**Hand-over after the visit: travelling scanner for paintings**

The customer is a conservation-science service company. Its crews build their own field kit and visit museums to map the chemical elements in paintings that may not travel. They want a mobile micro-XRF scanning spectrometer that moves its measuring head over the object without contact. We expect 25 a year.

**Measuring**
- Scanned field 800 x 600 mm, focus stroke 90 mm, scan speed 100 mm/s.
- Pixels down to 0.1 mm, each found again within 0.1 mm.
- X-ray source 50 kV, 0.6 mA, 30 W. Light elements count, so helium at 0.1 bar must reach the spot.
- Paintings stand on an easel, leaning up to 8 degrees either way. Others lie on a table 750 mm high and are up to 30 mm thick.

**Getting there**
- Ready for use, it rolls through gallery openings 1,000 mm wide and 2,700 mm high.
- Mass at most 250 kg.
- For stairs and lower doors it comes apart without tools, into sections that four people can carry.

**Site and safety**
- Dry indoor rooms, 100 to 240 V, 400 W at most. Scans run overnight.
- The crew cordons off the area and brings a two-channel door interlock. Beam and shutter states must be visible across a room.
- If power fails, the beam stops and the head stays where it is.
- The head must stop before it touches the object.
- IEC 61010-1 applies.

This is a premium instrument: cost comes after measuring quality and the safety of the painting, but tooling must make sense at this volume.

Our maker has general machining, sheet metal, welding, casting, moulding, printing and finishing within reach, as well as board assembly and the usual catalogue suppliers.

## Design

**What the painting and the stairs ask for**

Three load cases govern. Upright, the head hangs out toward the object and bends its guides. Lying flat, the whole gantry becomes a bridge over a table. On the move, about 200 kg goes over thresholds, then up stairs in pieces. I take the head at about 8.6 kg and everything that rises and falls at about 32 kg, both to be weighed.

**A portal on a base that comes apart**

A single mast with an 800 mm arm would be simple to fold. But for the same beam and load, a cantilever sags 16 times as much as a beam supported at both ends (FL³/3EI against FL³/48EI). I use two 40 x 80 uprights with a crossbar between them.

One welded base would be stiff, but nobody carries it upstairs. The base is three modules: wheels, spacer and electronics. The rig stands on a frame of its own above them. Twelve toggle latches hold the three partings, and 10 mm pins locate them. One corner under the rig has neither pin nor hole, so the rig seats one way round only. The 20 handles are spread over the sections.

The base is 580 mm deep over its posts. With saddle and head the instrument is 845 mm deep, which suits the 1,000 mm opening.

**From easel to table**

The rig hinges on the base's rear edge, 1,058 mm above the floor. For a leaning painting, a hand crank and a Tr14 x 3 spindle trim it 10 degrees each way. A motor would add a powered axis for a setting made once per painting. Gas springs would not hold an exact angle.

The strut's force runs from its foot pivot to the rig's cross tube, and passes the hinge at about 500 mm or more. The rig's moment is at most about 570 N m when level, so 99 N m at 10 degrees if its weight stands over the hinge when upright, which is to be checked. A 250 N push at 2 m height adds 236 N m. Together that is 335 / 0.5 = about 670 N in the strut, and I design its foot for 1,000 N, as the rig's weight and where it acts are estimates.

To lay the rig flat, the crew parks the crossbar low, swings out two legs and draws the strut from its socket. Two people then carry the top bar down. With about 390 N m and 1.10 m to the bar, each holds 177 N. The focus then reaches from 793 down to 703 mm above the floor, which covers a 750 mm table with or without a 30 mm panel.

**Moving the head evenly**

Belts alone would be lighter, but on the lifting axis a broken belt drops the head. X and Y use 16 x 5 ball screws, each turned 1:1 by a NEMA 23 stepper with encoder. At 100 mm/s they turn at 1,200 rpm. The X screw's critical speed is about 15.1 x 13.4 / 957² x 10⁷ = 2,200 rpm.

- **Y:** each motor keeps 0.4 N m at speed, so 2π x 0.4 x 0.9 x 0.95 / 0.005 = 430 N, taken as 425 N. Two give 850 N against 314 N of weight. Each side homes on its own sensor, which squares the crossbar. A 1 N m brake sits on each screw itself. Even the full weight on one screw needs only 314 x 0.005 / 2π = 0.25 N m, so each brake holds its side, also with the belt off.
- **X:** one motor gives 425 N on an axis that is always level. After a power cut its screw would still coast, so a third 1 N m brake stops it. The brake sits inside the left crossbar end and, being 27 mm long in a 24 mm plate, is sunk 5 mm into the bearing housing.
- **Z:** a Tr8 x 1.5 screw gives 2π x 0.15 x 0.33 / 0.0015 = 207 N, against 84 N of head weight when level. It locks itself, as an efficiency of 0.33 is under 0.5.

**Why the crossbar has a third rod**

With only the two front rods, 60 mm apart, the head's 84 N at 162 mm gives 14 N m, or 230 N sideways on each. Even with clamped ends, a 20 mm rod bends 230 x 956³ / (192EI) = 0.6 mm. The rods bend opposite ways, and the spot would move 6 mm or more. A 25 mm rod set 91 mm behind the upper one, toward the object, takes this moment as vertical load instead.

**Beam, light and gas in 145 mm**

The focus lies 145 mm from the anode and 10 mm past the nozzle. A nickel-plated brass block holds the shutter, filter wheel, lens and cameras in line, with 12 mm of brass behind its pocket as shielding. A spring returns the tungsten shutter. The wheel has eight filters and an open window. Two rings of four set screws steer the capillary lens onto the tube's spot.

One detector would be cheaper, but raised paint would shade it from one side. Two 60 mm² detectors look in from left and right, 35 degrees off the beam, with their noses 24 mm from the spot. Helium enters through the lens sleeve and leaves at the nozzle.

**Shapes that suit 25 a year**

At 25 a year no mould or casting pattern pays.

- **Frame:** 6063-T6 profile, sawn and drilled in jigs. The same 40 mm grid serves base and rig.
- **Carriages, end blocks and detector brackets:** milled from 6061-T6, the carriages' bores in line from one end.
- **Panels and motor covers:** 5052-H32 sheet, laser cut and mostly folded.
- **Parting plates:** acetal, with stainless sleeves under the screws, so that no screw preload goes through plastic.
- **Bought:** ball screws, bushings, motors, brakes, castors, latches, tube, lens, detectors and cameras.

**Leads that unplug at the lid**

Nineteen M16 fittings and one high-voltage connector stand on the lid of the electronics module, so the rig lifts off without unwiring. The X leads climb in an energy chain at the right upright. The head's leads run in a split 28.5 mm hose, so a single one can be replaced. Power and signal leads to the frame cross at the hinge axis, where tilting only twists them.

**Beam permission in hardware**

Stop button, key switch and door interlock open a two-channel relay. That cuts the generator, shutter and drives and drops the brakes. The generator runs only while the yellow light draws current, and the shutter opens only while the red one does. Ultrasonic sensors beside the nose block Z's forward steps by a wire of their own.

**Building and servicing it**

The two lower modules come first. In the third, the electronics go down between the posts on their floor. The rig is built lying flat. Y units and crossbar are built on the bench; in the frame one unit is the datum and the other is set parallel to it. The head is aligned in a shielded booth. In service, a hatch in the lid opens 920 x 350 mm over the electronics with the rig in place.

**Check against the brief**

The outriggers, the feet set further out and the sideways guard called for below are not in the model that follows yet, and hold up its release.

- **Field, stroke, speed:** met, 800 x 600 mm, 90 mm, 100 mm/s. The run-up lies inside the field, so the ends of each line are scanned more slowly.
- **0.1 mm pixels, found again within 0.1 mm:** to be tested. I estimate that the spot droops 0.3 mm at mid-span with Z back and 0.8 mm with Z out. It should repeat, so it is mapped at calibration.
- **Source:** met by the bought tube and generator, 50 kV x 0.6 mA = 30 W. **Helium at the spot:** to be tested.
- **Lean:** met, 10 degrees each way. **Table work:** met, focus at 703 to 793 mm.
- **Opening:** met, 845 mm deep with the head parked and 2,386 mm high with the lamp.
- **Mass:** about 200 kg, to be weighed. **Sections:** tool-free by latches and plugs; the four-person carry is to be tested.
- **Mains:** 100 to 240 V met by the bought supply; 400 W met by a limit in the controller. Connected loads add up to about 367 W before supply losses. With a tenth lost that is 367 / 0.9 = 408 W, so X and Y take turns, the idle one held by its brake. That leaves (367 - 67) / 0.9 = 333 W, to be tested.
- **Overnight scans:** not shown. A full field in 0.1 mm lines takes at least 6,000 x 8 s = 13.3 hours; the cabinet's heat and the spot's drift as the screws warm are to be tested over that time.
- **Power failure:** met by brakes on X and Y, the self-locking Z screw and the sprung shutter.
- **Visible states:** met by the red and yellow tower, its top 2,386 mm above the floor. For table work it moves to a second seat on the cross tube, with its top at about 1,730 mm. **Door interlock:** met, with a socket for both channels.
- **Stops before touching:** missed in part. Only forward motion is guarded; a sideways sweep into a frame standing more than 10 mm proud is not. The sensors, 70 mm beside the nose, must note where such a frame begins and stop X and Y just short of it, not on first sight, or the painting's border stays unscanned. Upward sweeps need a third above the nose, where the upper camera's lens stands in the way. Its place is to be worked out, and whether they see such a frame in time is to be tested.
- **IEC 61010-1:** missed in stability, where it asks for 250 N; the rest is to be tested. **Cost:** not costed.

Three more weak spots remain. Upright, the lowest scan line is 1,442 mm above the floor, so the easel must lift the painting. Whether the customer's easels reach that high is still to be asked; if not, the base must become lower for easel work only, as table work needs its present height. I estimate that a push of about 200 N at 2 m tips the instrument toward the object, and less when the rig leans that way, so it moves with the crossbar low and works on its feet. Outriggers beside the easel must carry feet and castors 150 mm nearer the object: 250 N with the rig leaning takes (2 x 50 + 99) / 1,962 = 0.10 m. Their arms, which must leave the castors room to swivel, are to be worked out. The other way, with the rig leaning back, feet 500 mm apart hold only (0.5 x 1,962 - 2 x 200 - 99) / 2 = 241 N. So the feet on the crew's side must also move out, by at least (500 - 482) / 1,962 = 0.01 m; the final distance is to be worked out from the weighed masses. The axes are unguarded and rely on the cordon. During a scan the door interlock stops them when anyone enters. While the crew sets up inside with the door shut, they creep at 10 mm/s, and only as long as a hand button is held. The button comes with the instrument and plugs into the set-up socket on the rear panel, in place of the bridging plug that a scan needs; neither is drawn yet. It leaves the generator's enable line open, so there is no beam.

design.py (build123d, millimetres) builds the pieces and their assembly, and ends with product, the parts list, where each made piece names the folder of its shop programs. Its other words: bodies: what moves as one, the first standing still; joins: how the copies of a body hold; joints: a tree, each at 0 in the pose drawn; stops: copies that meet at the end of a range; loops: pins that close a linkage; couples: gears, screws, belts and cables; springs: their two ends; cables: drawn only; order: each copy with the way it comes from, and how far; show: about six seconds of the product at work; slings: cloth or cord fast to two bodies; yearly: how many are made in a year; spec: the ratings, loads, sizes and flows of such a product; drives: what moves each axis; tools: tool points with their payload. Part 1 of 6:

FILE: design.py
"""Mobile micro-XRF scanner: a base of three latched modules, a tilting rig, an XY gantry, a Z slide and the measuring head."""

import math
from collections import defaultdict
from contextlib import contextmanager

from build123d import *


X, Y, Z = Vector(1, 0, 0), Vector(0, 1, 0), Vector(0, 0, 1)
SIDES = (-1, 1)
CUT = Mode.SUBTRACT

# Metric screws: coarse pitch, clearance hole, counterbore; head diameters
PITCH = {2: 0.4, 3: 0.5, 4: 0.7, 5: 0.8, 6: 1, 8: 1.25, 10: 1.5, 12: 1.75}
CLEAR = {2: 2.4, 3: 3.4, 4: 4.5, 5: 5.5, 6: 6.6, 8: 9}
COUNTERBORE = {3: 6, 4: 8, 5: 9, 6: 11, 8: 13.5}
CAP_HEAD = {2: 3.8, 3: 5.5, 4: 7, 5: 8.5, 6: 10, 8: 13}
BUTTON_HEAD = {3: 5.7, 4: 7.6, 5: 9.5, 6: 10.5, 8: 14}
SUNK_HEAD = 2.24
LOCK_WASHERS = {3: (3.2, 5.5, 0.45), 4: (4.3, 7, 0.5), 5: (5.3, 9, 0.6), 6: (6.4, 10, 0.7), 8: (8.4, 13, 0.8)}  # bore, outside and thickness
FLAT = 0.5  # depth of a shaft's flat under a set screw
LEAD_IN, REAMER_ROOM, TIGHT, WAVE_GAP = 0.5, 0.5, 0.03, 0.5

# Profile system: 40 grid, slot 8, cores for M8
CELL, WIDE, LIP, SLOT, CORE, PROFILE_R = 40, 80, 3.5, 8, 6.8, 4
CHAMBER = [(16.5, -10), (16.5, 10), (12.5, 10), (7.5, 5.5), (7.5, -5.5), (12.5, -10)]  # behind each slot or closed face
CORE_THREAD, KEY_HOLE = 19, 7

# Base
HALF_W, HALF_D = 640, 290
POST_X, POST_Y = HALF_W - CELL, HALF_D - CELL
RAIL_X, RAIL_Y = HALF_W - CELL / 2, HALF_D - CELL / 2
LONG, SHORT = 2 * (HALF_W - WIDE), 2 * (HALF_D - WIDE)
PARTINGS = (352, 652, 988)  # tops of the wheeled, the spacer and the electronics module
PLATE_T, RAIL_GAP, FOOT_PLATE_T, FOOT_RIM, BASE_BOTTOM = 6, 2, 12, 3, 78
POST_SPANS = ((BASE_BOTTOM + FOOT_PLATE_T, PARTINGS[0] - PLATE_T), *((a + PLATE_T, b - PLATE_T) for a, b in zip(PARTINGS, PARTINGS[1:])))
CORNERS = ((-1, -1, 0), (1, -1, 90), (1, 1, 180), (-1, 1, 270))
LOW_RAIL_Z, TIE_RAIL_Z = 116, 206
TOP_RAIL_Z = PARTINGS[2] - 2 * RAIL_GAP - CELL / 2
SILL_Z = [parting + RAIL_GAP + CELL / 2 for parting in PARTINGS[:2]]
BED_Z, BED_TOP = PARTINGS[2] + CELL / 2, PARTINGS[2] + CELL  # the frame that carries the rig
BEARER_X = -305
COVER_W, COVER_T, COVER_PLAY, CAP_T = 74, 2, 0.8, 4
LIMITER_D, LIMITER_FLANGE, LIMITER_PLAY = 15, (21, 3), 0.4  # the steel sleeves that limit the squeeze on a parting plate
PIN_D, PIN_L, PIN_SEAT = 10, 24, 13
KEYED_CORNER = (1, 1)  # has neither pin nor hole under the rig, which thus seats one way round only
LATCH_SCREWS, KEEPER_Z, KEEPER_PITCH = (-117, -104), 24, 12  # from the parting
HANDLE_PITCH, HANDLE_TUBE, HANDLE_WALL, HANDLE_OUT, HANDLE_SEAT, HANDLE_Y = 168, 22, 2, 46, 9, 110
ARM_REACH, ARM_Z, ARM_T, BOSS_D, BOSS_H, ARM_H = 172, 150, 20, 50, 36, 30
GUSSET_SCREWS, GUSSET_H = (30, 60), 46
WHEEL_D, WHEEL_W = 125, 32
FOOT_LIFT = (17, 0, 17, 17)

# Electronics compartment
FLOOR_Z, FLOOR_T, SHEET = SILL_Z[1] + CELL / 2, 6, 2
DECK_Z, CEILING_Z = FLOOR_Z + FLOOR_T, TOP_RAIL_Z - CELL / 2
WALL_Y, WALL_X, WALL_TOP, END_WALL_X, LID_Z = POST_Y, LONG / 2 - 2, 920, 634, 943
FLANGE, WALL_SCREWS_X, END_SCREWS_Y, END_TOP_SCREWS_Y = 25, (-480, -180, 160, 480), (-150, 150), (-40, 40)
LID_SCREWS = {-1: [(x, z) for x in (-48, 530) for z in (882, 902)], 1: [(-400, 892), (400, 892)]}
NAME_PANEL_X, NAME_PANEL_T = (-559, -119), 3
NAME_SCREWS = [(x, z) for x in (-540, -143) for z in (714, 924)]
FAN_AT, FAN_SIZE, FAN_PITCH = (48, 808), 80, 71.5  # 80 mm fan pattern
STOP_AT, STOP_HOLE = (241, 808), 22.3  # IEC 60947-5-1 panel hole
INLET_AT, INLET_CUT, INLET_PITCH, PANEL_STUD_X = (-430, 760), (28, 48), 40, -490  # IEC 60320 C14 inlet module
INLET_DEPTH, INLET_TABS = 55, (-9, 0, 9)  # earth, live and neutral on its back
REAR_SOCKETS_X, REAR_SOCKET_Z, REAR_SOCKET_D = (250, 310, 370, 430, 190), 840, 16  # key switch, interlock, Ethernet, helium, set-up
SIDE_HOLE_AT, SIDE_HOLE, RESET_D = (15, 42), 20, 19  # a grommet on the left; on the right the reset button
EARTH_STUD, FLOOR_EARTHS = (-520, 20), [(-570, 30 * k - 45) for k in range(6)]  # on the lid, and one for each lead on the floor
# Every lead to the rig is unplugged on the lid, and each plug has a keying of its own
LID_SOCKET_D, LID_PLUG_H, LID_COLUMNS, LID_PITCH, FEED_THROUGH_AT, FEED_THROUGH_D = 16, 36, (500, 535), 32, (-520, -205), 25
LID_GROUPS = (
    (-1, -165, ("head", "helium", "filament", "z motor", "left detector", "right detector", "upper camera", "lower camera", "z limits")),
    (-1, 100, ("left motor", "lamp", "left limit", "left brake")),
    (1, -110, ("x motor", "x limits", "right motor", "right brake", "earth", "y limits")),
)
LID_SOCKETS = {name: (side * LID_COLUMNS[k % 2], y + LID_PITCH * (k // 2)) for side, y, names in LID_GROUPS for k, name in enumerate(names)}
HOSE_D, GLAND_THREAD, GLAND_PITCH, GLAND_H = 28.5, 32, 1.5, 34  # two-part corrugated conduit NW 23 with a split M32 fitting
HOSE_CLIP_X, HOSE_CLIP_OUT = -420, 23  # holds its lower end inside the bed's front rail
HATCH_X, HATCH_Y, HATCH_LAP, HATCH_STUD = (-460, 460), (-200, 150), 18, (-420, 120)  # the opening
HATCH_SCREWS = [(x, y + end * HATCH_LAP / 2) for x in (-400, 0, 400) for y, end in zip(HATCH_Y, SIDES)]
BOARD_AT, BOARD_SIZE, BOARD_T, BOARD_R, BOARD_LIFT = (100, -110), (240, 140), 1.6, 2, 8
BOARD_HOLES = [(x, y) for x in (-115, 0, 115) for y in (-65, 65)]
PLUG_ROWS = {
    56: ["clock 1", "clock 2", "driver 1", "driver 2", "driver 3", "driver 4", "left limit", "y limits", "x limits"],
    -56: ["relay", "fan", "valve", "left brake", "right brake", "generator", "lamp", "head", "z limits"],
}
BOARD_PLUGS = {"supply": (-110, -30), "data": (-110, 30), "set-up": (110, 30), **{name: (24 * k - 96, y) for y, row in PLUG_ROWS.items() for k, name in enumerate(row)}}
# Units on the floor: length, width, height, places
UNITS = {
    "High voltage generator": (280, 150, 110, [(-320, 85)]),
    "Power supply": (215, 115, 50, [(-345, -130)]),
    "Fuse block": (50, 80, 45, [(-200, -110)]),
    "Pulse processor": (150, 110, 45, [(-50, 130), (140, 130)]),
    "Stepper driver": (34, 118, 76, [(290 + 60 * k, 100) for k in range(4)]),
    "Safety relay": (45, 100, 115, [(340, -110)]),
    "Data hub": (70, 100, 28, [(-130, -110)]),
    "Helium valve": (30, 50, 45, [(480, -110)]),
}
EAR = 12
DUCT_X, DUCT_W, DUCT_H, OUTLET_X, OUTLET_PITCH = (-520, 495), 30, 36, -174, 42
DUCT_SCREWS_X, DUCT_SEAMS, SEAM = (-480, 455), 16, 0.5

# Rig
HINGE_Y, HINGE_RISE, HINGE_R, FORK_H, KNUCKLE_PITCH = RAIL_Y, 30, 17, 25, 16
HINGE_Z = BED_TOP + HINGE_RISE
HINGE_FLAT = 9  # slope of a knuckle's nose, on which the fork stops at 11 degrees forward when the strut is out
FRAME_Y, FRAME_FRONT, FRAME_TOP = POST_Y, HALF_D - WIDE, 2178
UPRIGHT_Z = (HINGE_Z + FORK_H, FRAME_TOP - CELL)
LOW_BAR_Z, TOP_BAR_Z, TOP_BAR_HALF, END_PLATE_T = 1109, FRAME_TOP - CELL / 2, 636, 8
FRAME_HANDLE = (230, 1529)
BRACE_ANGLE, BRACE_Z = 30, (1085, 2041)
SIN, COS = math.sin(math.radians(BRACE_ANGLE)), math.cos(math.radians(BRACE_ANGLE))
LONG_BRACE, SHORT_BRACE = (BRACE_Z[1] - BRACE_Z[0]) * COS, (BRACE_Z[1] - BRACE_Z[0]) * SIN - WIDE
BRACE_UP, BRACE_IN = Vector(0, SIN, COS), Vector(0, COS, -SIN)  # along the long and the short brace, from the tip
BRACE_TIP = Vector(0, FRAME_FRONT, BRACE_Z[1]) - BRACE_UP * LONG_BRACE
BRACE_CORES, BARREL_D, BARREL_L, BARREL_TIP = (CELL / 2, 3 * CELL / 2), 12, 26, 7.5  # a barrel nut lies across each core, and takes a screw from the upright
BARREL_IN = (16, 18)  # behind the long and the short brace's mitre
LONG_MITRE, SHORT_MITRE = ([core + depth * slope for core in BRACE_CORES] for depth, slope in zip(BARREL_IN, (COS, SIN)))  # the screws, from the outer face
MITRE_SLOT, MITRE_DEPTH = 1.5, 28  # between the centres of a short brace's slots, and how deep the screws have room
STRIP_T, LONG_STRIP, SHORT_STRIP, STRIP_SCREW, STRIP_SEAMS = 16, (-12, 794), (0, 468), 120, 20
TUBE_D, TUBE_WALL, TUBE_ON_BRACE, PLUG_RIM = 40, 3, (24, 22), 2
TUBE_AT = BRACE_TIP + BRACE_UP * TUBE_ON_BRACE[0] + BRACE_IN * TUBE_ON_BRACE[1]
EYE_FRONT, DISC_D, DISC_T, DISC_PITCH, DISC_X, HOLDER_X, HOLDER_SWING, HOLDER_DROP = 23, 90, 6, 46, -335, -432, 30, 128
EYE_BACK, EYE_H, EYE_GAP, EYE_SCREWS = 28, 80, 1, 66  # the strut's split eyes
HOLDER_WAY = X.rotate(Axis.Z, -30)  # the hose through its ring
BED_STUDS, FRAME_STUD = [(POST_X - CELL / 2, y, BED_TOP) for y in (110, 150)], (POST_X - CELL / 2, FRAME_FRONT, LOW_BAR_Z)  # the earth lead's end, and the strap's two
LAMP_X, LAMP_D, LAMP_CIRCLE, LAMP_PIN, LAMP_PIN_CIRCLE = -566, 70, 34, 5, 21
LEG_OFFSET, LEG_SPAN, LEG_R, LEG_PLATE_T, LEG_SCREW, LEG_STOP_R, LEG_END_H, LEG_STEM = 37, (-990, 41), 42, 10, 22, 18, 18, 113
LEG_BOSS_D, LEG_HUB = 28, 16
INDEX_PIN, INDEX_OUT, LEG_LIFT, LEG_PIVOT, KNOB_STUD = 6, 6, 5, 14, 16
LEG_SPRING = (20, 26, 7)  # bore, outside and fitted length

# Tilt strut, measured along it from its foot pivot
STRUT_FOOT, LUG_H, LUG_R, LUG_T, LUG_PITCH = Vector(12, -RAIL_Y, 1080), 24, 18, 16, 12
SADDLE_W, SADDLE_PITCH = 74, 56
SOCKET_SPAN, STRUT_SPAN, STRUT_D, STRUT_BORE, LOCK_AT, LOCK_SCREW_L = (LUG_H, 75), (69, 462), 30, 25, 52, 20
SOCKET_FLOOR, PLUG_SEAT, PIVOT_SHOULDER = 36, 26, (8, 10)  # the pivot is a shoulder screw to ISO 7379
SPINDLE_D, SPINDLE_LEAD, SPINDLE_SPAN, HANDWHEEL_AT = 14, 3, (92, 448), 485  # Tr14x3, self-locking
STRUT_SEAT = 21.99  # bearing 6900 in N7
SLIDE_H, SLIDE_BACK, SLIDE_PITCH, DRIVE_PIN, DRIVE_PIN_PITCH = 44, 21, 62, 6, 24
STRUT_PLATE, STRUT_PLATE_T, WING_SCREWS, EYE_PITCH = (140, 104), 8, (54, 40), 80
STRUT_OFFSET = SLIDE_BACK + 2 * STRUT_PLATE_T + EYE_FRONT
TRIM, FOLD = 10, 90


def slide_station(tilt):
    """How far from the strut's foot its slide stands when the rig leans back by tilt."""
    hinge = Vector(0, HINGE_Y, HINGE_Z)
    reach = hinge + (TUBE_AT - hinge).rotate(Axis.X, -tilt) - STRUT_FOOT
    return math.sqrt(reach.Y**2 + reach.Z**2 - STRUT_OFFSET**2)


SLIDE_AT = slide_station(0)
STRUT_LEAN = math.degrees(math.atan2(TUBE_AT.Y - STRUT_FOOT.Y, TUBE_AT.Z - STRUT_FOOT.Z) - math.atan2(STRUT_OFFSET, SLIDE_AT))

# Gantry
X_TRAVEL, Y_TRAVEL, Z_TRAVEL = 800, 600, 90
OVERRUN, Z_OVERRUN, TRIP = 3, 1.5, 0.5  # past each end of the travel: to the buffer, and to where the limit sensor switches
CARRIAGE_X, CARRIAGE_Z, Z_BACK = -119, 1591, 10  # where the three axes stand
UNIT_X, UNIT_Y, BLOCK_T, BLOCK_X, BLOCK_Y = 568, 235, 24, (-28, 32), (-58, 58)
Y_CLEAR = (1214, 1994)  # between the end blocks
Y_MIDDLE = sum(Y_CLEAR) / 2
ROD_D, ROD_SEAT, ROD_LEAD, Y_ROD_Y, CARRIAGE_L = 20, 14, 2, 38, 114
CARRIAGE_BACK, RELIEF, RELIEF_SIZE, RELIEF_CHANNEL = 26, 3, (100, 54), 40  # a cross-shaped recess in a Y carriage's back, with a grease port for each rod
REAR_ROD_D, BUSHES, BUSH_PROUD, SLIP = 25, {20: (32, 42), 25: (40, 59)}, 3, 0.02  # LM20UU and LM25UU, in H7 bores
SCREW_D, SCREW_LEAD, JOURNAL, PULLEY_SEAT = 16, 5, 10, 8
NUT_D, NUT_L, NUT_FLANGE, NUT_FLANGE_T, NUT_SQUARE = 28, 42, 48, 10, 13.4  # DIN 69051 flange nut 16x5
BEARING_SEAT, BEARING_W, RETAINER_T, RETAINER_SQUARE, SPACER_L = 25.99, 8, 3, 18, 10  # bearings 7000 in N7
SHIM, SHIM_PLAY = (19, 26, 0.5), 0.1  # DIN 988, under a pair of them: bore, outside and usual thickness
FIXED_SEAT_DEPTH = 2 * BEARING_W + SHIM[2]
MOTOR_W, MOTOR_L, MOTOR_SQUARE, MOTOR_PILOT, MOTOR_SHAFT = 57, 56, 47.14, 38.1, (8, 21)  # NEMA 23
BELT_CENTRES, PULLEY_D, PULLEY_L, PULLEY_SCREW, MOTOR_PLATE_T = 90, 28, 16, 13.5, 6  # HTD 3M, 30 teeth
MOTOR_PLATE_SCREWS, GUARD_H = [(x, y) for y in (-21, 21) for x in (-20, 20)], 23
MOTOR_COVER_X, MOTOR_COVER_Y, MOTOR_COVER_Z, COVER_SHEET = (-54, 31), -123, (-64, 69), 1.5
BRAKE_D, BRAKE_L, BRAKE_CIRCLE, BRAKE_SUNK = 44, 27, 17, 5  # the last is how deep the X brake lies in its housing
TOP_MARKS_X, TOP_SCREWS_X, TOP_ROWS = (-21, -8), 20, (-19, -5)  # small holes and screws in a top block's front
Z_COUPLING, HUB_SCREW = (12, 22, (4, 6)), 4.5  # diameter, length, bores
STOP_PIN, BUFFER_T = (-22, 52), 3
SENSOR_SCREWS, SENSING, SIDE_SPOT = (6, 17), 4, 4.5  # the screws behind the block's face; a Y sensor's spot behind its nose
SENSOR_PROUD = {"X": 15, "Y": BUFFER_T + OVERRUN - TRIP + SIDE_SPOT}
BRIDGE_SCREWS = [(-18, 35), (-18, -46), (18, -16)]  # crossbar to Y carriage
CHAIN_X, CHAIN_W, CHAIN_H, CHAIN_TOP, CHAIN_SCREWS_Z, CHAIN_PITCH = STOP_PIN[0], 36, 16, 2000, (-6, 9), 24
X_RODS, X_SCALE = [(3, 28), (3, -32)], (10, -59)  # y, z from the middle of the Y units
X_SCREW, X_MOTOR, REAR_ROD = (47, 28), (89, 28), (94, 28)  # in line behind the upper rod; the rear rod takes the head's overhang
X_CLEAR, HOUSING_L, HOUSING_W, CROSSBAR_BACK, HOUSING_Z = UNIT_X + BLOCK_X[0] - BLOCK_T, 38, 48, 118, (-1, 57)
HOUSING_SCREWS, X_ROD_SEAT, REAR_ROD_SEAT, X_PULLEYS = [(y, z) for y in (16, 103) for z in (6, 50)], 22, 36, 4
TAKE_UP, TAKE_UP_SLOT = 2, 4.8  # how far a motor slides to tighten its belt, and the width of its slots
X_MOTOR_SCREWS = [(X_MOTOR[0] + u, X_MOTOR[1] + v) for u in (-MOTOR_SQUARE / 2, MOTOR_SQUARE / 2) for v in (-MOTOR_SQUARE / 2, MOTOR_SQUARE / 2)]
NUT_POCKET, NUT_POCKET_DEPTH, MOTOR_END_BACK = (10.4, 7.2, 2.3), 8.5, 121  # length, width and corners; it keeps an M4 nut from turning
FLOAT, FLOATING_SEAT = 1, 26.02  # end play of the rods, and of each screw's far bearing in its G7 seat
X_ROD_L, Y_ROD_L = 2 * (X_CLEAR + X_ROD_SEAT) - FLOAT, Y_CLEAR[1] - Y_CLEAR[0] + 2 * ROD_SEAT - FLOAT
REAR_ROD_L = 2 * (X_CLEAR - HOUSING_L + REAR_ROD_SEAT) - FLOAT
X_BUFFER = (-6, -10)
X_TOP, STAGE_SCREWS_Y = 53, (-20, 67)

# Z slide, measured from the front of its underside
STAGE_Y, STAGE_L, STAGE_HALF, STAGE_H, STAGE_SCREW_X = 73, 267, 52, 20, 22
Z_RAIL_X, Z_RAIL_SPAN, Z_RAIL_HOLES, Z_CARS, Z_CAR_PITCH = 38, (52, 262), (77, 117, 157, 197, 237), (87, 152), (15, 10)  # MGN9C
TABLE_SPAN, TABLE_Z, TABLE_T, TABLE_SUNK, TABLE_SCREWS = (72, 167), 30, 8, 2.9, [(x, y) for x in (-20, 20) for y in (100, 140)]
Z_NUT, Z_LEAD, Z_SCREW_Z, Z_BLOCK_T, Z_BLOCK_PITCH, Z_MOTOR_PITCH = (72, 92), 1.5, STAGE_H / 2, 10, 42, 34  # Tr8x1.5, self-locking
Z_CLEAR = (Z_NUT[0] - Z_BACK - Z_OVERRUN - BUFFER_T, Z_NUT[1] + Z_TRAVEL - Z_BACK + Z_OVERRUN + BUFFER_T)
Z_DOWEL, Z_DOWEL_Y, Z_EAR, Z_EAR_T, STAGE_SLOT = 3, 1.5, 6, 6, 30  # a bearing block's dowels and ears, from the face that looks to the nut
Z_SEAT, Z_BEARING_W = 13.02, 5  # bearings 686 in G7
Z_SPRING = (9.2, 12.5, 2)  # pushes the screw onto its far bearing, from behind the outer ring at the motor: bore, outside and fitted length
Z_SEAT_DEPTH, Z_SHOULDERS = Z_BEARING_W + Z_SPRING[2], (Z_CLEAR[0], Z_CLEAR[1] + Z_SPRING[2])
SPOT, LEAD_GROOVE_X = 8, 29.5  # a Z sensor's spot lies so far in front of its screw; the table uncovers one of them at each end
Z_SENSORS = [(-STAGE_SCREW_X, TABLE_SPAN[1] - Z_BACK - TRIP + SPOT), (STAGE_SCREW_X, TABLE_SPAN[0] + Z_TRAVEL - Z_BACK + TRIP + SPOT)]
X_TARGET, Z_COVER_Y, Z_COVER_SCREWS = (UNIT_Y + X_MOTOR[0] - STAGE_Y, 12), (14, 46), [(-19.5, 30), (19.5, 30)]
GRIP_SCREWS, GRIP_AT, GRIP_T, BAR_D = [(36, 5), (66, 5)], (10, -39), 4, 18
CLAMP_SCREWS, CLAMP_HOSE, CLAMP_SOCKETS, CLAMP_T = [(28, 5), (44, 5)], (75, -8), [(99, -18), (99, 3)], 15

# Head, measured from the anode
ANODE_Y, ANODE_Z, FOCUS = 400, 1729, 145
HEAD_HALF, TRUSS_T, HEAD_PLATE_Y, HEAD_PLATE_Z = 46, 6, (-270, -70), (-47, -37)
TRUSS_SCREWS = {
    "plate": [(y, -42) for y in (-262, -215, -168, -120, -80)],
    "block": [(y, z) for y in (37, 48) for z in (-39, 35)],
    "box": [(-59, 35), (-44, 35)],
    "fan": [(-140, 8), (-194, 8)],
    "bar": [(-212, 57)],
}
BRACKET_SCREWS, BRACKET_Z = (-20, 10), (-46, -30)
XRAY_D, XRAY_Z, BEAM_BLOCK_Y, BEAM_BLOCK_Z, BEAM_POCKET = 64, (-140, 155), (30, 56), (-45, 53), 14
XRAY_SCREWS = [(x, z) for x in (-28, 28) for z in (-37, 45)]
FILTER_R, WINDOWS, WINDOW_D, FILTER_Y, FILTER_T, FILTER_HUB = 20, 9, 7, 38, 3, 6  # eight filters and an open window
FILTER_MOTOR_SQUARE, SHUTTER_R, SHUTTER_SWING, SOLENOID_PITCH = 16, 20, 45, 13  # NEMA 8
SHUTTER_Y, SHUTTER_HUB, BLADE_D, BLADE_T, SHUTTER_FLAG = (33, 37), 4.5, 13, 2, (-15, -16)  # its sensor sees the flag only when it is shut
FLAG_LAP = 1.5  # of the flag's trailing edge past the sensor's axis: the sensor lets go before the blade uncovers the beam
LENS_SPAN, SLEEVE_D, SLEEVE_BORE, SLEEVE_END, NOZZLE_END, LENS_SCREWS_Y = (50, 120), 14, 9.5, 110, 135, (68, 98)
LENS_SCREW_ANGLE, HELIUM_Y, HELIUM_WAY = 35, 84, Vector(-1, 0, -1).normalized()  # off the level, where a key passes motor, solenoid and detectors
CAMERA_Y, CAMERA_MOUNT_T, CAMERA_SCREWS, OPTIC_D, OPTIC_SPANS, MIRROR = 68, 12, [(-8, 50), (8, 50)], 18, {1: (38, 156), -1: (31, 128)}, 11
DETECTOR_ANGLE, DETECTOR_SPAN, DETECTOR_SCREWS, SONAR_SCREWS = 35, (140, 215), (160, 200), [(70, 32), (70, 44)]
DETECTOR_FAN, DETECTOR_FAN_PITCH = 60, 50  # 60 mm fan pattern
BOX_Y, BOX_Z, BOX_HALF = (-67, -35), (27, 165), 51
BOX_SCREWS = [(x, 160) for x in (-46, -15, 15, 46)] + [(x, z) for x in (-46, 46) for z in (57, 108)]
BOX_SOCKET_X, BOX_BOTTOM_HOLES, BUSH_HOLE = -5, (-18, 18), 16
BOX_CLIPS, CLIP_Z, CLIP_TAB = {9: 38, 3.5: -24}, 150, 7  # the high voltage and the camera cable run up the box's back: diameter and x
HEAD_PLUGS = {
    "hose": (-12, -35), "filter motor": (7, -35), "shutter": (18.5, -35), "fan": (-28, -25), "shutter sensor": (27, -12), "filter index": (27, 6),
    "left sonar": (1, 36), "right sonar": (14, 36),
}
HEAD_BOARD_SIZE, HEAD_BOARD_Z, HEAD_BOARD_HOLES = (66, 84), 98, [(x, y) for x in (-28, 28) for y in (-37, 37)]
FAN_PLATE_Y, FAN_PLATE_Z, HEAD_FAN_Y, HEAD_FAN, HEAD_FAN_PITCH = (-200, -74), (3, 13), -126, 50, 40
HOOD_Y, HOOD_Z, CHEEK_T, HOOD_SCREWS = (-178, -100), (30, 59), 3, [(-25, -167), (25, -167)]
CHEEK_SCREWS = [(-113, 50), (-143, 38), (-160, 31), (-120, 39), (-151, 27), (-170, 22)]


# ---------------------------------------------------------------- features


def outline(corners):
    """A polygon through corners (u, v); a third number rounds that corner."""
    turning = sum(a[0] * b[1] - a[1] * b[0] for a, b in zip(corners, [*corners[1:], corners[0]]))
    with BuildSketch() as sketch:
        Polygon(*[c[:2] for c in corners][:: 1 if turning > 0 else -1], align=None)
        for u, v, radius in (c for c in corners if len(c) > 2 and c[2]):
            fillet(sketch.vertices().sort_by_distance((u, v, 0))[0], radius)
    return sketch.sketch


def rectangle(u, v, radius=0):
    """The corners of a rectangle over the spans u and v."""
    return [(u[0], v[0], radius), (u[1], v[0], radius), (u[1], v[1], radius), (u[0], v[1], radius)]


def about(size, middle=0):
    return middle - size / 2, middle + size / 2


def square(half):
    return [(u * half, v * half) for u in SIDES for v in SIDES]


def circle(radius, count, start=0):
    return [(radius * math.cos(a), radius * math.sin(a)) for a in (math.radians(start + 360 * k / count) for k in range(count))]


def prism(axis, span, shape, mode=Mode.ADD):
    """A sketch or corners extruded over span: along X it is drawn in (y, z), along Y in (x, z), along Z in (x, y)."""
    plane = Plane.YZ if axis is X else Plane.XZ if axis is Y else Plane.XY
    sketch = outline(shape) if isinstance(shape, list) else shape
    extrude(Pos(axis * min(span)) * (plane * sketch), amount=abs(span[1] - span[0]), dir=axis, mode=mode)


def block(x, y, z, mode=Mode.ADD):
    prism(Z, z, rectangle(x, y), mode)


def cylinder(start, way, d, length, mode=Mode.ADD):
    with Locations(Plane(start, z_dir=way)):
        Cylinder(d / 2, length, align=(Align.CENTER, Align.CENTER, Align.MIN), mode=mode)


def turned(corners, axis=Z, mode=Mode.ADD):
    """Corners (radius, station) revolved about an axis through the origin."""
    radial = Y if axis is X else X
    revolve(Plane((0, 0, 0), radial, radial.cross(axis)) * outline(corners), Axis((0, 0, 0), axis), mode=mode)


def stepped(start, steps, lead=LEAD_IN):
    """The half section of a shaft from its steps (diameter, end), with a lead-in on both ends."""
    corners = [(0, start), (steps[0][0] / 2 - lead, start)]
    for k, (d, end) in enumerate(steps):
        corners += [(d / 2, start + lead * (k == 0)), (d / 2, end - lead * (k == len(steps) - 1))]
        start = end
    return [*corners, (steps[-1][0] / 2 - lead, start), (0, start)]


def hole(points, way, d, depth, pitch=0, fit=False, flat=False, sink=0, counter=None):
    """Holes from points along way. pitch: tapped, with a run-out; fit: reamed or bored, with a lead-in;
    flat: with a flat floor; sink: the countersink's diameter; counter: the counterbore's diameter and depth."""
    r = d / 2
    mouth = sink / 2 if sink else r + LEAD_IN * fit
    corners = [(0, 0), (counter[0] / 2, 0), (counter[0] / 2, counter[1]), (r, counter[1])] if counter else [(0, 0), (mouth, 0)] + [(r, mouth - r)] * (mouth > r)
    under, run_out = (pitch / 2, 3 * pitch) if pitch else (0.1, REAMER_ROOM) if fit and not flat else (0, 0)
    corners += [(r, depth), *[(r - under, depth), (r - under, depth + run_out)] * bool(run_out), (0, depth + run_out)]
    cutter = revolve(Plane.XZ * outline(corners), Axis.Z, mode=Mode.PRIVATE)
    with Locations(*[Plane(point, z_dir=way) for point in points]):
        add(cutter, mode=CUT)


def tapped(points, way, m, depth):
    hole(points, way, m, depth, pitch=PITCH[m])


def counterbored(points, way, m, depth, sunk):
    hole(points, way, CLEAR[m], depth, counter=(COUNTERBORE[m], sunk))


def countersunk(points, way, m, depth):
    hole(points, way, CLEAR[m], depth, sink=SUNK_HEAD * m)


def through_profile(points, way, m, size):
    """Lets a cap screw in through a closed profile, to bear inside its far wall."""
    hole(points, way, COUNTERBORE[m], size - 9)
    hole(points, way, CLEAR[m], size)


def flange(start, end, out, up, t, shape):
    """Folds a flange, inside radius t, on the edge from start to end of a sheet's outer face.
    out points off that edge, up the way it folds; shape is its height or its corners (along, up)."""
    start, end = Vector(start), Vector(end)
    along, length = (end - start).normalized(), (end - start).length
    with BuildSketch() as bend:
        with Locations((0, 2 * t)):
            Circle(2 * t)
            Circle(t, mode=CUT)
        Rectangle(2 * t, 2 * t, align=Align.MIN, mode=Mode.INTERSECT)
    extrude(Plane(start, out, out.cross(up)) * bend.sketch, amount=length, dir=along)
    corners = shape if isinstance(shape, list) else rectangle((0, length), (2 * t, shape))
    extrude(Plane(start + out * t, along, along.cross(up)) * outline(corners), amount=t, dir=out)


def turn(u, v, quarters):
    return [(u, v), (-v, u), (-u, -v), (v, -u)][quarters % 4]


def slot(u, v, quarters, is_open):
    """The chamber of the cell at (u, v) on the side that looks that many quarter turns from +u."""
    mouth = [(16.5, -SLOT / 2), (CELL, -SLOT / 2), (CELL, SLOT / 2), (16.5, SLOT / 2)] * is_open
    return outline([(u + a, v + b) for a, b in (turn(*c, quarters) for c in [CHAMBER[0], *mouth, *CHAMBER[1:]])])


def profile(w, h, slots=""):
    """A profile's section, w x h in 40 cells. slots names its open sides: Right, Top, Left, Bottom."""
    cells = [(u, v) for u in range(-(w - CELL) // 2, w // 2, CELL) for v in range(-(h - CELL) // 2, h // 2, CELL)]
    with BuildSketch() as sketch:
        RectangleRounded(w, h, PROFILE_R)
        for quarters, side in enumerate("RTLB"):
            du, dv = turn(CELL, 0, quarters)
            add([slot(u, v, quarters, side in slots) for u, v in cells if (u + du, v + dv) not in cells], mode=CUT)
        with Locations(*cells):
            Circle(CORE / 2, mode=CUT)
        with Locations(*[(u * (w / 2 - 5), v * (h / 2 - 5)) for u, v in square(1)]):
            Rectangle(5.5, 5.5, mode=CUT)
        if len(cells) == 2:
            half = [(7.5, -17), (7.5, -10), (12.5, -5.5), (12.5, 5.5), (7.5, 10), (7.5, 17)]
            add(outline([turn(*c, k + (h > w)) for k in (0, 2) for c in half]), mode=CUT)
        if len(cells) == 4:
            arm = [(31, -7.5), (31, 7.5), (30, 7.5), (25.5, 12.5), (12.5, 12.5), (12.5, 25.5), (7.5, 30)]
            add(outline([turn(*c, k) for k in range(4) for c in arm]), mode=CUT)
    return sketch.sketch


def tap_cores(axis, length, cores):
    """M8 in the cores at both ends of a member that is centred on the origin."""
    for side in SIDES:
        tapped([Vector(core) + axis * (side * length / 2) for core in cores], axis * -side, 8, CORE_THREAD)


# ---------------------------------------------------------------- base


def post_joints(module):
    """(offset from the post's middle, z) of each screw that draws a rail against a post of that module."""
    outer, inner = -CELL / 2, CELL / 2
    under = PARTINGS[module] - RAIL_GAP
    rounded = [(outer, under - CELL / 2), (inner, under - 3 * CELL / 2)]
    if module == 0:
        return [*rounded, (outer, LOW_RAIL_Z), (inner, LOW_RAIL_Z), (outer, ARM_Z + ARM_H / 2), (outer, TIE_RAIL_Z)]
    return [*rounded, (outer, SILL_Z[0]), (inner, SILL_Z[0])] if module == 1 else [(outer, SILL_Z[1]), (outer, TOP_RAIL_Z)]


def latch_screws(module):
    """(offset, z) of the screws of the latch above and the keeper below."""
    keeper = [(u, PARTINGS[module - 1] + KEEPER_Z) for u in about(KEEPER_PITCH)] if module else []
    return [(0, PARTINGS[module] + z) for z in LATCH_SCREWS] + keeper


PLATE_SCREWS, PIN_AT = [(-CELL / 2, CELL / 2), (CELL / 2, -CELL / 2)], (CELL / 2, CELL / 2)


def make_post(module):
    """Its outer faces look to -x and -y; drilled alike on both, it serves all four corners."""
    bottom, top = POST_SPANS[module]
    with BuildPart() as post:
        prism(Z, (0, top - bottom), profile(WIDE, WIDE, "RTLB"))
        for way, across in ((X, Y), (Y, X)):
            hole([way * -CELL + across * u + Z * (z - bottom) for u, z in post_joints(module)], way, KEY_HOLE, WIDE - 9)
            tapped([way * -CELL + across * u + Z * (z - bottom) for u, z in latch_screws(module)], way, 4, 11)
        tapped([(*p, 0) for p in PLATE_SCREWS], Z, 8, 12 if module else 15)
        tapped([(*p, top - bottom) for p in PLATE_SCREWS], -Z, 8, 12)
        hole([(*PIN_AT, top - bottom)], -Z, PIN_D - TIGHT, PIN_SEAT, fit=True)
        with Locations((*PIN_AT, top - bottom - PIN_SEAT - REAMER_ROOM)):
            Cone(0, (PIN_D - TIGHT) / 2 - 0.1, 0.295 * PIN_D, align=(Align.CENTER, Align.CENTER, Align.MAX), mode=CUT)  # the drill's point
    return post.part


def make_post_cover(module, drilled):
    """Blue cladding; its two hooked feet slide down the post's slots. The lowest also hides the foot plate."""
    bottom, top = POST_SPANS[module]
    skirt = 0 if module else FOOT_PLATE_T - FOOT_RIM
    foot = [(23.6, 0), (23.6, 3.7), (26.3, 3.7), (26.3, 5.3), (22, 5.3), (22, 0)]
    half = [(COVER_W / 2, -COVER_T, 1.5), (COVER_W / 2, 0), *foot]
    with BuildPart() as cover:
        prism(Z, (-skirt, top - bottom - COVER_PLAY), half + [(-c[0], *c[1:]) for c in half[::-1]])
        if drilled:
            hole([(u, -COVER_T, z - bottom) for u, z in latch_screws(module)], Y, CLEAR[4], COVER_T)
    return cover.part


def make_parting_plate():
    with BuildPart() as plate:
        prism(Z, (0, PLATE_T), rectangle((-CELL - COVER_T, CELL), (-CELL - COVER_T, CELL), PROFILE_R))
        hole([(*p, PLATE_T) for p in PLATE_SCREWS], -Z, LIMITER_D + LIMITER_PLAY, PLATE_T, counter=(LIMITER_FLANGE[0] + LIMITER_PLAY, LIMITER_FLANGE[1]))
        hole([(*PIN_AT, PLATE_T)], -Z, PIN_D + 0.3, PLATE_T, sink=PIN_D + 1.5)
    return plate.part


def make_plate_sleeve():
    """Carries a screw's preload through a parting plate to the post; its flange only keeps the plastic on"""
    d, t = LIMITER_FLANGE
    with BuildPart() as sleeve:
        turned([(0, 0), (LIMITER_D / 2, 0), (LIMITER_D / 2, PLATE_T - t), (d / 2, PLATE_T - t), (d / 2, PLATE_T), (0, PLATE_T)])
        countersunk([(0, 0, PLATE_T)], -Z, 8, PLATE_T)
    return sleeve.part


def make_foot_plate():
    with BuildPart() as plate:
        prism(Z, (0, FOOT_PLATE_T), rectangle((6 - CELL, CELL), (6 - CELL, CELL), PROFILE_R))
        prism(Z, (0, FOOT_RIM), rectangle((-CELL - COVER_T, CELL), (-CELL - COVER_T, CELL), PROFILE_R))
        countersunk([(*p, 0) for p in PLATE_SCREWS], Z, 8, FOOT_PLATE_T)
        tapped([(0, 0, 0)], Z, 12, FOOT_PLATE_T)
    return plate.part


def handle_screws(middles):
    return [middle + u for middle in middles for u in about(HANDLE_PITCH)]


def make_rail(length, w=CELL, h=CELL, slots="RTB", key_holes=(), screw_holes=()):
    """A rail along x; its closed outer face looks to -y."""
    with BuildPart() as rail:
        prism(X, about(length), profile(w, h, slots))
        tap_cores(X, length, [(0, y, 0) for y in (about(CELL) if w > CELL else [0])])
        if key_holes:
            hole([(x, -w / 2, 0) for x in key_holes], Y, KEY_HOLE, w - 9)
        if screw_holes:
            hole([(x, -w / 2, 0) for x in screw_holes], Y, CLEAR[6], 6)
    return rail.part


def make_sill_rail():
    return make_rail(LONG, key_holes=about(CELL, BEARER_X))


def make_bed_front_rail():
    with BuildPart() as rail:
        add(make_rail(LONG, slots="", screw_holes=about(SADDLE_PITCH, STRUT_FOOT.X)))
        hole([(HOSE_CLIP_X, CELL / 2, 0)], -Y, CLEAR[6], 6)
    return rail.part


def make_end_rail():
    return make_rail(SHORT, screw_holes=handle_screws((-HANDLE_Y, HANDLE_Y)))


def make_low_end_rail():
    with BuildPart() as rail:
        prism(X, about(SHORT), profile(WIDE, CELL))
        tap_cores(X, SHORT, [(0, y, 0) for y in about(CELL)])
        hole([(x, -CELL, 0) for x in handle_screws((-HANDLE_Y, HANDLE_Y))], Y, CLEAR[6], 6)
        hole([(x, y, CELL / 2) for x in (-49, -36, 36, 49) for y in about(CELL)], -Z, 5.5, 6)
    return rail.part


ROUND_CORES = [(-3 * CELL / 2, -CELL / 2), (-CELL / 2, -3 * CELL / 2)]


def make_round_rail(length):
    """Quarter-round profile along x; the edge between its flat top and its flat back is the x axis."""
    void = [(14.5, 27.5), (27.5, 27.5), (27.5, 14.5), (32.5, 10), (32.5, 3), (47.5, 3), (47.5, 10), (52.5, 14.5), (52.5, 27.5), (67.5, 27.5), (67.5, 14.5), (73.5, 14.5), (WIDE, 21), (WIDE, WIDE)]
    with BuildSketch() as hollow:
        add(outline([(-u, -v) for u, v in void[1:] + [(v, u) for u, v in void[-2:1:-1]]]))
        Circle(WIDE - 2.5, mode=Mode.INTERSECT)
    with BuildSketch() as section:
        Circle(WIDE)
        Rectangle(WIDE, WIDE, align=Align.MAX, mode=Mode.INTERSECT)
        add(hollow.sketch, mode=CUT)
        for k in (-CELL / 2, -3 * CELL / 2):
            add([slot(k, -CELL / 2, 1, True), slot(-CELL / 2, k, 0, True)], mode=CUT)
        with Locations((-CELL / 2, -CELL / 2), *ROUND_CORES):
            Circle(CORE / 2, mode=CUT)
    with BuildPart() as rail:
        prism(X, about(length), section.sketch)
        tap_cores(X, length, [(0, *core) for core in ROUND_CORES])
    return rail.part


def make_bed_end(side):
    """End member of the rig's bed, along y; it carries a hinge, a handle and two keepers."""
    outer, inner = side * CELL, X * -side
    with BuildPart() as rail:
        prism(Y, about(2 * (HALF_D - CAP_T)), profile(WIDE, CELL))
        through_profile([(outer, y, 0) for y in (-RAIL_Y, RAIL_Y - CELL, RAIL_Y)], inner, 8, WIDE)
        hole([(outer, y, 0) for y in handle_screws([0])], inner, CLEAR[6], 6)
        hole([(outer, end * POST_Y + u, KEEPER_Z - CELL / 2) for end in SIDES for u in about(KEEPER_PITCH)], inner, CLEAR[4], 5)
        through_profile([(outer / 2, y, -CELL / 2) for y in about(KNUCKLE_PITCH, HINGE_Y)], Z, 6, CELL)
        hole([(-outer / 2, end * (POST_Y - PIN_AT[1]), -CELL / 2) for end in SIDES if (side, end) != KEYED_CORNER], Z, PIN_D + 0.3, 5.5)
        if side > 0:
            hole([(-outer, y, 4) for y in (-83, -68, -53, -38)], -inner, 7, 5)
            tapped([(x - POST_X, y, CELL / 2) for x, y, _ in BED_STUDS], -Z, 4, LIP)
    return rail.part


def make_duct():
    length = DUCT_X[1] - DUCT_X[0]
    with BuildPart() as duct:
        prism(X, (0, length), rectangle((-DUCT_W, 0), about(DUCT_H), 2))
        prism(X, (0, length), rectangle((LIP - DUCT_W, -LIP), about(DUCT_H - 4)), CUT)
        through_profile([(x - DUCT_X[0], -DUCT_W, 0) for x in DUCT_SCREWS_X], Y, 6, DUCT_W)
        for z in about(DUCT_SEAMS):
            block((0, length), (-DUCT_W, SEAM - DUCT_W), about(2 * SEAM, z), CUT)
        tapped([(x - DUCT_X[0], -DUCT_W, 0) for x in about(OUTLET_PITCH, OUTLET_X)], Y, 4, LIP)
    return duct.part


def make_hose_rest():
    with BuildPart() as rest:
        prism(Y, (-12, 0), rectangle(about(WIDE), about(DUCT_H + 2), 2))
        hole([(x, -12, 0) for x in about(OUTLET_PITCH)], Y, CLEAR[4], 12, counter=(20, 8))
    return rest.part


def make_castor_arm():
    r, half = BOSS_D / 2, ARM_T / 2
    with BuildSketch() as plan:
        Rectangle(ARM_REACH, ARM_T, align=(Align.MIN, Align.CENTER))
        with Locations((ARM_REACH, 0)):
            Circle(r)
        fillet([v for v in plan.vertices() if v.X > 1 and abs(abs(v.Y) - half) < 0.01], 7)
    with BuildPart() as arm:
        prism(Z, (0, ARM_H), plan.sketch)
        cylinder((ARM_REACH, 0, 0), Z, BOSS_D, BOSS_H)
        counterbored([(x, 0, ARM_H) for x in GUSSET_SCREWS], -Z, 6, ARM_H, 7)
        tapped([(ARM_REACH, 0, 0)], Z, 12, 23)
        tapped([(0, 0, ARM_H / 2)], X, 8, CORE_THREAD)
    return arm.part


def make_gusset():
    with BuildPart() as gusset:
        prism(Y, about(ARM_T), [(0, 0), (92, 0), (92, -2), (18, -32, 7), (18, -GUSSET_H, 1), (0, -GUSSET_H)])
        for x, depth in zip(GUSSET_SCREWS, (19, 17)):
            tapped([(x, 0, 0)], -Z, 6, depth)
        tapped([(0, 0, LOW_RAIL_Z - ARM_Z)], X, 8, 24)
    return gusset.part


def make_handle_tube():
    with BuildPart() as tube:
        turned(rectangle((HANDLE_TUBE / 2 - HANDLE_WALL, HANDLE_TUBE / 2), about(132)), X)
    return tube.part


# ---------------------------------------------------------------- electronics compartment


def unit_screws(name):
    length, width, _, _ = UNITS[name]
    return [(x, end * (width + EAR) / 2) for end in SIDES for x in (about(length - 30) if length > 100 else [0])]


def wall_screws():
    return [(x, side * (WALL_Y - 15)) for side in SIDES for x in WALL_SCREWS_X]


def make_floor():
    """The mounting plate of the electronics"""
    quarter = [(END_WALL_X - 2, SHORT / 2 - 2, 2), (WALL_X, SHORT / 2 - 2, 2), (WALL_X, WALL_Y - 1, 2)]
    half = quarter + [(-x, y, r) for x, y, r in quarter[::-1]]
    units = [(x + u, y + v) for name, unit in UNITS.items() for x, y in unit[3] for u, v in unit_screws(name)]
    with BuildPart() as floor:
        prism(Z, (0, FLOOR_T), half + [(-x, -y, r) for x, y, r in half])
        hole([(side * RAIL_X, y, FLOOR_T) for side in SIDES for y in END_SCREWS_Y], -Z, CLEAR[6], FLOOR_T)
        tapped([(*p, FLOOR_T) for p in [*units, *wall_screws(), *FLOOR_EARTHS]], -Z, 4, FLOOR_T)
        tapped([(BOARD_AT[0] + u, BOARD_AT[1] + v, FLOOR_T) for u, v in BOARD_HOLES], -Z, 3, FLOOR_T)
    return floor.part


def make_end_panel():
    """Its outer face is x = 0, its foot z = 0."""
    height, half, bend = CEILING_Z - DECK_Z, SHORT / 2 - 1, 2 * SHEET
    seat = END_WALL_X - RAIL_X
    with BuildPart() as panel:
        prism(X, (0, SHEET), rectangle((-half, half), (bend, height - bend)))
        flange((0, -half, bend), (0, half, bend), -Z, X, SHEET, FLANGE)
        flange((0, -60, height - bend), (0, 60, height - bend), Z, X, SHEET, FLANGE)
        hole([(seat, y, 0) for y in END_SCREWS_Y], Z, CLEAR[6], SHEET)
        hole([(seat, y, height) for y in END_TOP_SCREWS_Y], -Z, CLEAR[6], SHEET)
        hole([(0, y, z) for y in (-53, 83) for z in (94, 142)], X, 5, SHEET)
        hole([(0, *SIDE_HOLE_AT)], X, SIDE_HOLE, SHEET)
    return panel.part


def wall(side, top):
    """A long wall with its foot; the outer face is y = 0, the deck z = 0."""
    bend, inward = 2 * SHEET, Y * -side
    prism(Y, (0, -side * SHEET), [(-WALL_X, bend), (WALL_X, bend), *[(x, z - DECK_Z, 1) for x, z in top]])
    flange((-WALL_X, 0, bend), (WALL_X, 0, bend), -Z, inward, SHEET, FLANGE)
    hole([(x, y - side * WALL_Y, 0) for x, y in wall_screws() if y * side > 0], Z, CLEAR[4], SHEET)
    hole([(x, 0, z - DECK_Z) for x, z in LID_SCREWS[side]], inward, CLEAR[4], SHEET)


def make_front_panel():
    step = NAME_PANEL_X[1] - 4
    with BuildSketch(Plane.XY) as grille:
        for radius in (37.5, 32, 26.5, 21):
            Circle(radius)
            Circle(radius - 3.3, mode=CUT)
        for angle in (30, 90, 150):
            Rectangle(FAN_SIZE, 2.5, rotation=angle, mode=CUT)
    with BuildPart() as panel:
        wall(-1, [(WALL_X, WALL_TOP), (step, WALL_TOP), (step, LID_Z), (-WALL_X, LID_Z)])
        prism(Y, (0, SHEET), Pos(FAN_AT[0], FAN_AT[1] - DECK_Z) * grille.sketch, CUT)
        hole([(FAN_AT[0] + u, 0, FAN_AT[1] + v - DECK_Z) for u, v in square(FAN_PITCH / 2)], Y, CLEAR[4], SHEET)
        hole([(STOP_AT[0], 0, STOP_AT[1] - DECK_Z)], Y, STOP_HOLE, SHEET)
        hole([(x, 0, z - DECK_Z) for x, z in NAME_SCREWS], Y, CLEAR[5], SHEET)
    return panel.part

def make_rear_panel():
    """With the mains inlet, the sockets and the air outlet"""
    x, z = INLET_AT[0], INLET_AT[1] - DECK_Z
    with BuildSketch() as vents:
        with Locations((-150, 120)), GridLocations(12, 0, 14, 1):
            SlotOverall(90, 5, rotation=90)
    with BuildPart() as panel:
        wall(1, [(WALL_X, WALL_TOP), (-WALL_X, WALL_TOP)])
        prism(Y, (-SHEET, 0), vents.sketch, CUT)
        prism(Y, (-SHEET, 0), rectangle(about(INLET_CUT[0], x), about(INLET_CUT[1], z), 1), CUT)
        hole([(u, 0, z) for u in (*about(INLET_PITCH, x), PANEL_STUD_X)], -Y, CLEAR[4], SHEET)
        hole([(u, 0, REAR_SOCKET_Z - DECK_Z) for u in REAR_SOCKETS_X], -Y, REAR_SOCKET_D + 0.3, SHEET)
    return panel.part


def make_name_panel():
    with BuildPart() as panel:
        prism(Y, (0, NAME_PANEL_T), rectangle(NAME_PANEL_X, (FLOOR_Z + 1 - DECK_Z, CEILING_Z - 1 - DECK_Z), 1))
        hole([(x, 0, z - DECK_Z) for x, z in NAME_SCREWS], Y, 8, NAME_PANEL_T)
    return panel.part


def make_panel_pillar():
    length = HALF_D - NAME_PANEL_T - WALL_Y
    with BuildPart() as pillar:
        turned(stepped(0, [(12, length)]))
        tapped([(0, 0, 0)], Z, 5, 13)
        tapped([(0, 0, length)], -Z, 5, 13)
    return pillar.part


CLINCH_HOLE = 5.4


def make_lid():
    """Closes the compartment under the open top; its upper face is z = 0"""
    edge, start = WALL_Y - 3 * SHEET, NAME_PANEL_X[1] - 20
    quarter = [(POST_X - 2, SHORT / 2 - 2, 2), (WALL_X, SHORT / 2 - 2, 2), (WALL_X, edge, 0)]
    half = quarter + [(-x, y, r) for x, y, r in quarter[::-1]]
    with BuildPart() as lid:
        prism(Z, (-SHEET, 0), half + [(-x, -y, r) for x, y, r in half])
        flange((start + 10, -edge, 0), (WALL_X, -edge, 0), -Y, -Z, SHEET, 72)
        flange((-WALL_X, edge, 0), (WALL_X, edge, 0), Y, -Z, SHEET, 62)
        for side in SIDES:
            hole([(x, side * (WALL_Y - SHEET), z - LID_Z) for x, z in LID_SCREWS[side]], Y * -side, CLINCH_HOLE, SHEET)
        prism(Z, (-SHEET, 0), rectangle(HATCH_X, HATCH_Y, 10), CUT)
        hole([(*p, 0) for p in HATCH_SCREWS], -Z, CLINCH_HOLE, SHEET)
        hole([(*p, 0) for p in LID_SOCKETS.values()], -Z, LID_SOCKET_D + 0.3, SHEET)
        hole([(*FEED_THROUGH_AT, 0)], -Z, FEED_THROUGH_D + 0.3, SHEET)
        hole([(*EARTH_STUD, 0)], -Z, CLEAR[4], SHEET)
    return lid.part


def make_hatch():
    """Comes out through the open top, so that units and board are changed with the rig in place"""
    with BuildPart() as hatch:
        prism(Z, (0, SHEET), rectangle(*[(start - HATCH_LAP, end + HATCH_LAP) for start, end in (HATCH_X, HATCH_Y)], 8))
        hole([(*p, 0) for p in [*HATCH_SCREWS, HATCH_STUD]], Z, CLEAR[4], SHEET)
    return hatch.part


def make_board(size, holes):
    with BuildPart() as board:
        prism(Z, (0, BOARD_T), rectangle(about(size[0]), about(size[1]), BOARD_R))
        hole([(*p, 0) for p in holes], Z, 3.2, BOARD_T)
    return board.part


# ---------------------------------------------------------------- rig


def knuckle_outline(height):
    """A round end about the origin on a straight shank that reaches to height."""
    with BuildSketch() as sketch:
        Circle(HINGE_R)
        add(outline(rectangle(about(2 * HINGE_R), (0, height))))
    return sketch.sketch


def make_knuckle():
    with BuildPart() as knuckle:
        prism(X, about(CELL / 2 - 0.2), knuckle_outline(-HINGE_RISE))
        prism(X, about(CELL / 2 - 0.2), [(0, 0), (-HINGE_R, 0), (-HINGE_R, HINGE_R * math.tan(math.radians(45 - HINGE_FLAT / 2))), *circle(HINGE_R, 1, 90 + HINGE_FLAT)])
        block(about(CELL), about(2 * HINGE_R), (-HINGE_RISE, -HINGE_R - 2))
        hole([(CELL / 4 - 0.1, 0, 0)], -X, 12, CELL / 2 - 0.2, fit=True)
        tapped([(0, y, -HINGE_RISE) for y in about(KNUCKLE_PITCH)], Z, 6, 15)
    return knuckle.part


def make_hinge_bush():
    with BuildPart() as bush:
        turned(stepped(-9.5, [(12.03, 9.5)]), X)
        hole([(9.5, 0, 0)], -X, 8.2, 19)
    return bush.part


def make_fork():
    """The pin comes in from +x and is screwed into the other ear, so that it pinches the knuckle."""
    ear = CELL / 4
    with BuildPart() as fork:
        prism(X, about(CELL), knuckle_outline(FORK_H))
        block((-ear, ear), about(CELL), (-CELL, HINGE_R + 0.5), CUT)
        hole([(CELL / 2, 0, 0)], -X, 8.2, ear)
        tapped([(-CELL / 2, 0, 0)], X, 8, ear)
        countersunk([(0, 0, HINGE_R + 0.5)], Z, 8, FORK_H - HINGE_R - 0.5)
    return fork.part


Y_BLOCK_Z = (Y_CLEAR[0] - BLOCK_T / 2, Y_CLEAR[1] + BLOCK_T / 2)
BRACE_SCREWS_Z = [BRACE_Z[1] - n / SIN for n in LONG_MITRE] + [BRACE_Z[0] + n / COS for n in SHORT_MITRE]


def make_upright(side):
    bottom, length, outer, inward = UPRIGHT_Z[0], UPRIGHT_Z[1] - UPRIGHT_Z[0], side * CELL / 2, X * -side
    with BuildPart() as upright:
        prism(Z, (0, length), profile(CELL, WIDE))
        tapped([(0, CELL / 2, 0)], Z, 8, 16)
        tapped([(0, y, length) for y in about(CELL)], -Z, 8, CORE_THREAD)
        through_profile([(outer, y, LOW_BAR_Z - bottom) for y in about(CELL)], inward, 8, CELL)
        through_profile([(outer, y, z - bottom) for y in about(CELL) for z in Y_BLOCK_Z], inward, 6, CELL)
        through_profile([(0, CELL, z - bottom) for z in BRACE_SCREWS_Z], -Y, 6, WIDE)
        hole([(outer, FRAME_HANDLE[0] - FRAME_Y, z - bottom) for z in handle_screws([FRAME_HANDLE[1]])], inward, CLEAR[6], 6)
    return upright.part


def make_low_bar():
    with BuildPart() as bar:
        prism(X, about(2 * POST_X), profile(WIDE, CELL))
        tap_cores(X, 2 * POST_X, [(0, y, 0) for y in about(CELL)])
        tapped([(FRAME_STUD[0], -CELL, 0)], Y, 4, LIP)
    return bar.part


def make_top_bar():
    with BuildPart() as bar:
        prism(X, about(2 * TOP_BAR_HALF), profile(WIDE, CELL))
        for side in SIDES:
            tapped([(side * TOP_BAR_HALF, y, 0) for y in about(CELL)], X * -side, 8, 40)
            through_profile([(side * RAIL_X, y, CELL / 2) for y in about(CELL)], -Z, 8, CELL)
        hole([(LAMP_X, y, CELL / 2) for y in about(DISC_PITCH)], -Z, CLEAR[6], 6)
    return bar.part


LEG_STOP = LEG_STOP_R * math.sqrt(0.5)


def make_end_plate():
    """Closes the top bar and carries a leg's pivot and two index pins; its outer face is x = 0."""
    with BuildPart() as plate:
        prism(X, (-END_PLATE_T, 0), rectangle(about(WIDE), about(CELL), PROFILE_R))
        countersunk([(0, y, 0) for y in about(CELL)], -X, 8, END_PLATE_T)
        hole([(0, 0, 0)], -X, LEG_PIVOT, END_PLATE_T, fit=True)
        hole([(-END_PLATE_T, 0, 0)], X, LEG_PIVOT + 4, 2, flat=True)
        hole([(0, *p) for p in square(LEG_STOP)], -X, INDEX_PIN - 0.02, END_PLATE_T, fit=True)
    return plate.part


def make_leg_pivot():
    """Pressed into an end plate from behind; the leg turns on it, and the knob is screwed into it"""
    end = LEG_HUB - 0.5
    with BuildPart() as pivot:
        turned(stepped(-END_PLATE_T, [(LEG_PIVOT + 3.5, 2 - END_PLATE_T), (LEG_PIVOT + TIGHT, end)], 0.3))
        tapped([(0, 0, end)], -Z, 8, KNOB_STUD + 2)
    return pivot.part


def strip_screws(span):
    return span[0] + STRIP_SCREW, span[1] - STRIP_SCREW


MITRE_WAY = Vector(0, -COS, -SIN)  # into either brace, square to its mitre
LONG_SCREWS, SHORT_SCREWS = [Vector(0, n, LONG_BRACE - n * COS / SIN) for n in LONG_MITRE], [Vector(0, SHORT_BRACE - n * SIN / COS, n) for n in SHORT_MITRE]


def barrel_holes(side, screws, depth):
    hole([p + MITRE_WAY * depth + X * (-side * CELL / 2) for p in screws], X * side, BARREL_D + 0.1, CELL / 2 + BARREL_TIP + 1.5)


def make_long_brace(side):
    """Lies along z from its tip; its outer face is y = 0, its mitre bears on the upright."""
    with BuildPart() as brace:
        prism(Z, (0, LONG_BRACE), Pos(0, CELL) * profile(CELL, WIDE))
        prism(X, about(WIDE), [(0, LONG_BRACE), (2 * WIDE, LONG_BRACE), (2 * WIDE, LONG_BRACE - 2 * WIDE * COS / SIN)], CUT)
        hole(LONG_SCREWS, MITRE_WAY, CLEAR[6], MITRE_DEPTH)
        barrel_holes(side, LONG_SCREWS, BARREL_IN[0])
        through_profile([(0, 0, z) for z in BRACE_CORES], Y, 8, WIDE)  # under the strip
        through_profile([(side * CELL / 2, TUBE_ON_BRACE[1], TUBE_ON_BRACE[0])], X * -side, 6, CELL)
        tapped([(0, 0, z) for z in strip_screws(LONG_STRIP)], Y, 4, LIP)
    return brace.part


def make_short_brace(side):
    """Lies along y from its square end; its outer face is z = 0. Its screws graze the cores, where a drill would run off, and so lie in milled slots."""
    with BuildSketch(*[Plane(p, X, MITRE_WAY) for p in SHORT_SCREWS]) as slots:
        SlotCenterToCenter(MITRE_SLOT, CLEAR[6], rotation=90)
    with BuildPart() as brace:
        prism(Y, (0, SHORT_BRACE), Pos(0, CELL) * profile(CELL, WIDE))
        prism(X, about(WIDE), [(SHORT_BRACE, 0), (SHORT_BRACE, 2 * WIDE), (SHORT_BRACE - 2 * WIDE * SIN / COS, 2 * WIDE)], CUT)
        tapped([(0, 0, z) for z in BRACE_CORES], Y, 8, CORE_THREAD)
        extrude(slots.sketch, MITRE_DEPTH, dir=MITRE_WAY, mode=CUT)
        barrel_holes(side, SHORT_SCREWS, BARREL_IN[1])
        tapped([(0, y - WIDE, 0) for y in strip_screws(SHORT_STRIP)], Z, 4, LIP)
    return brace.part
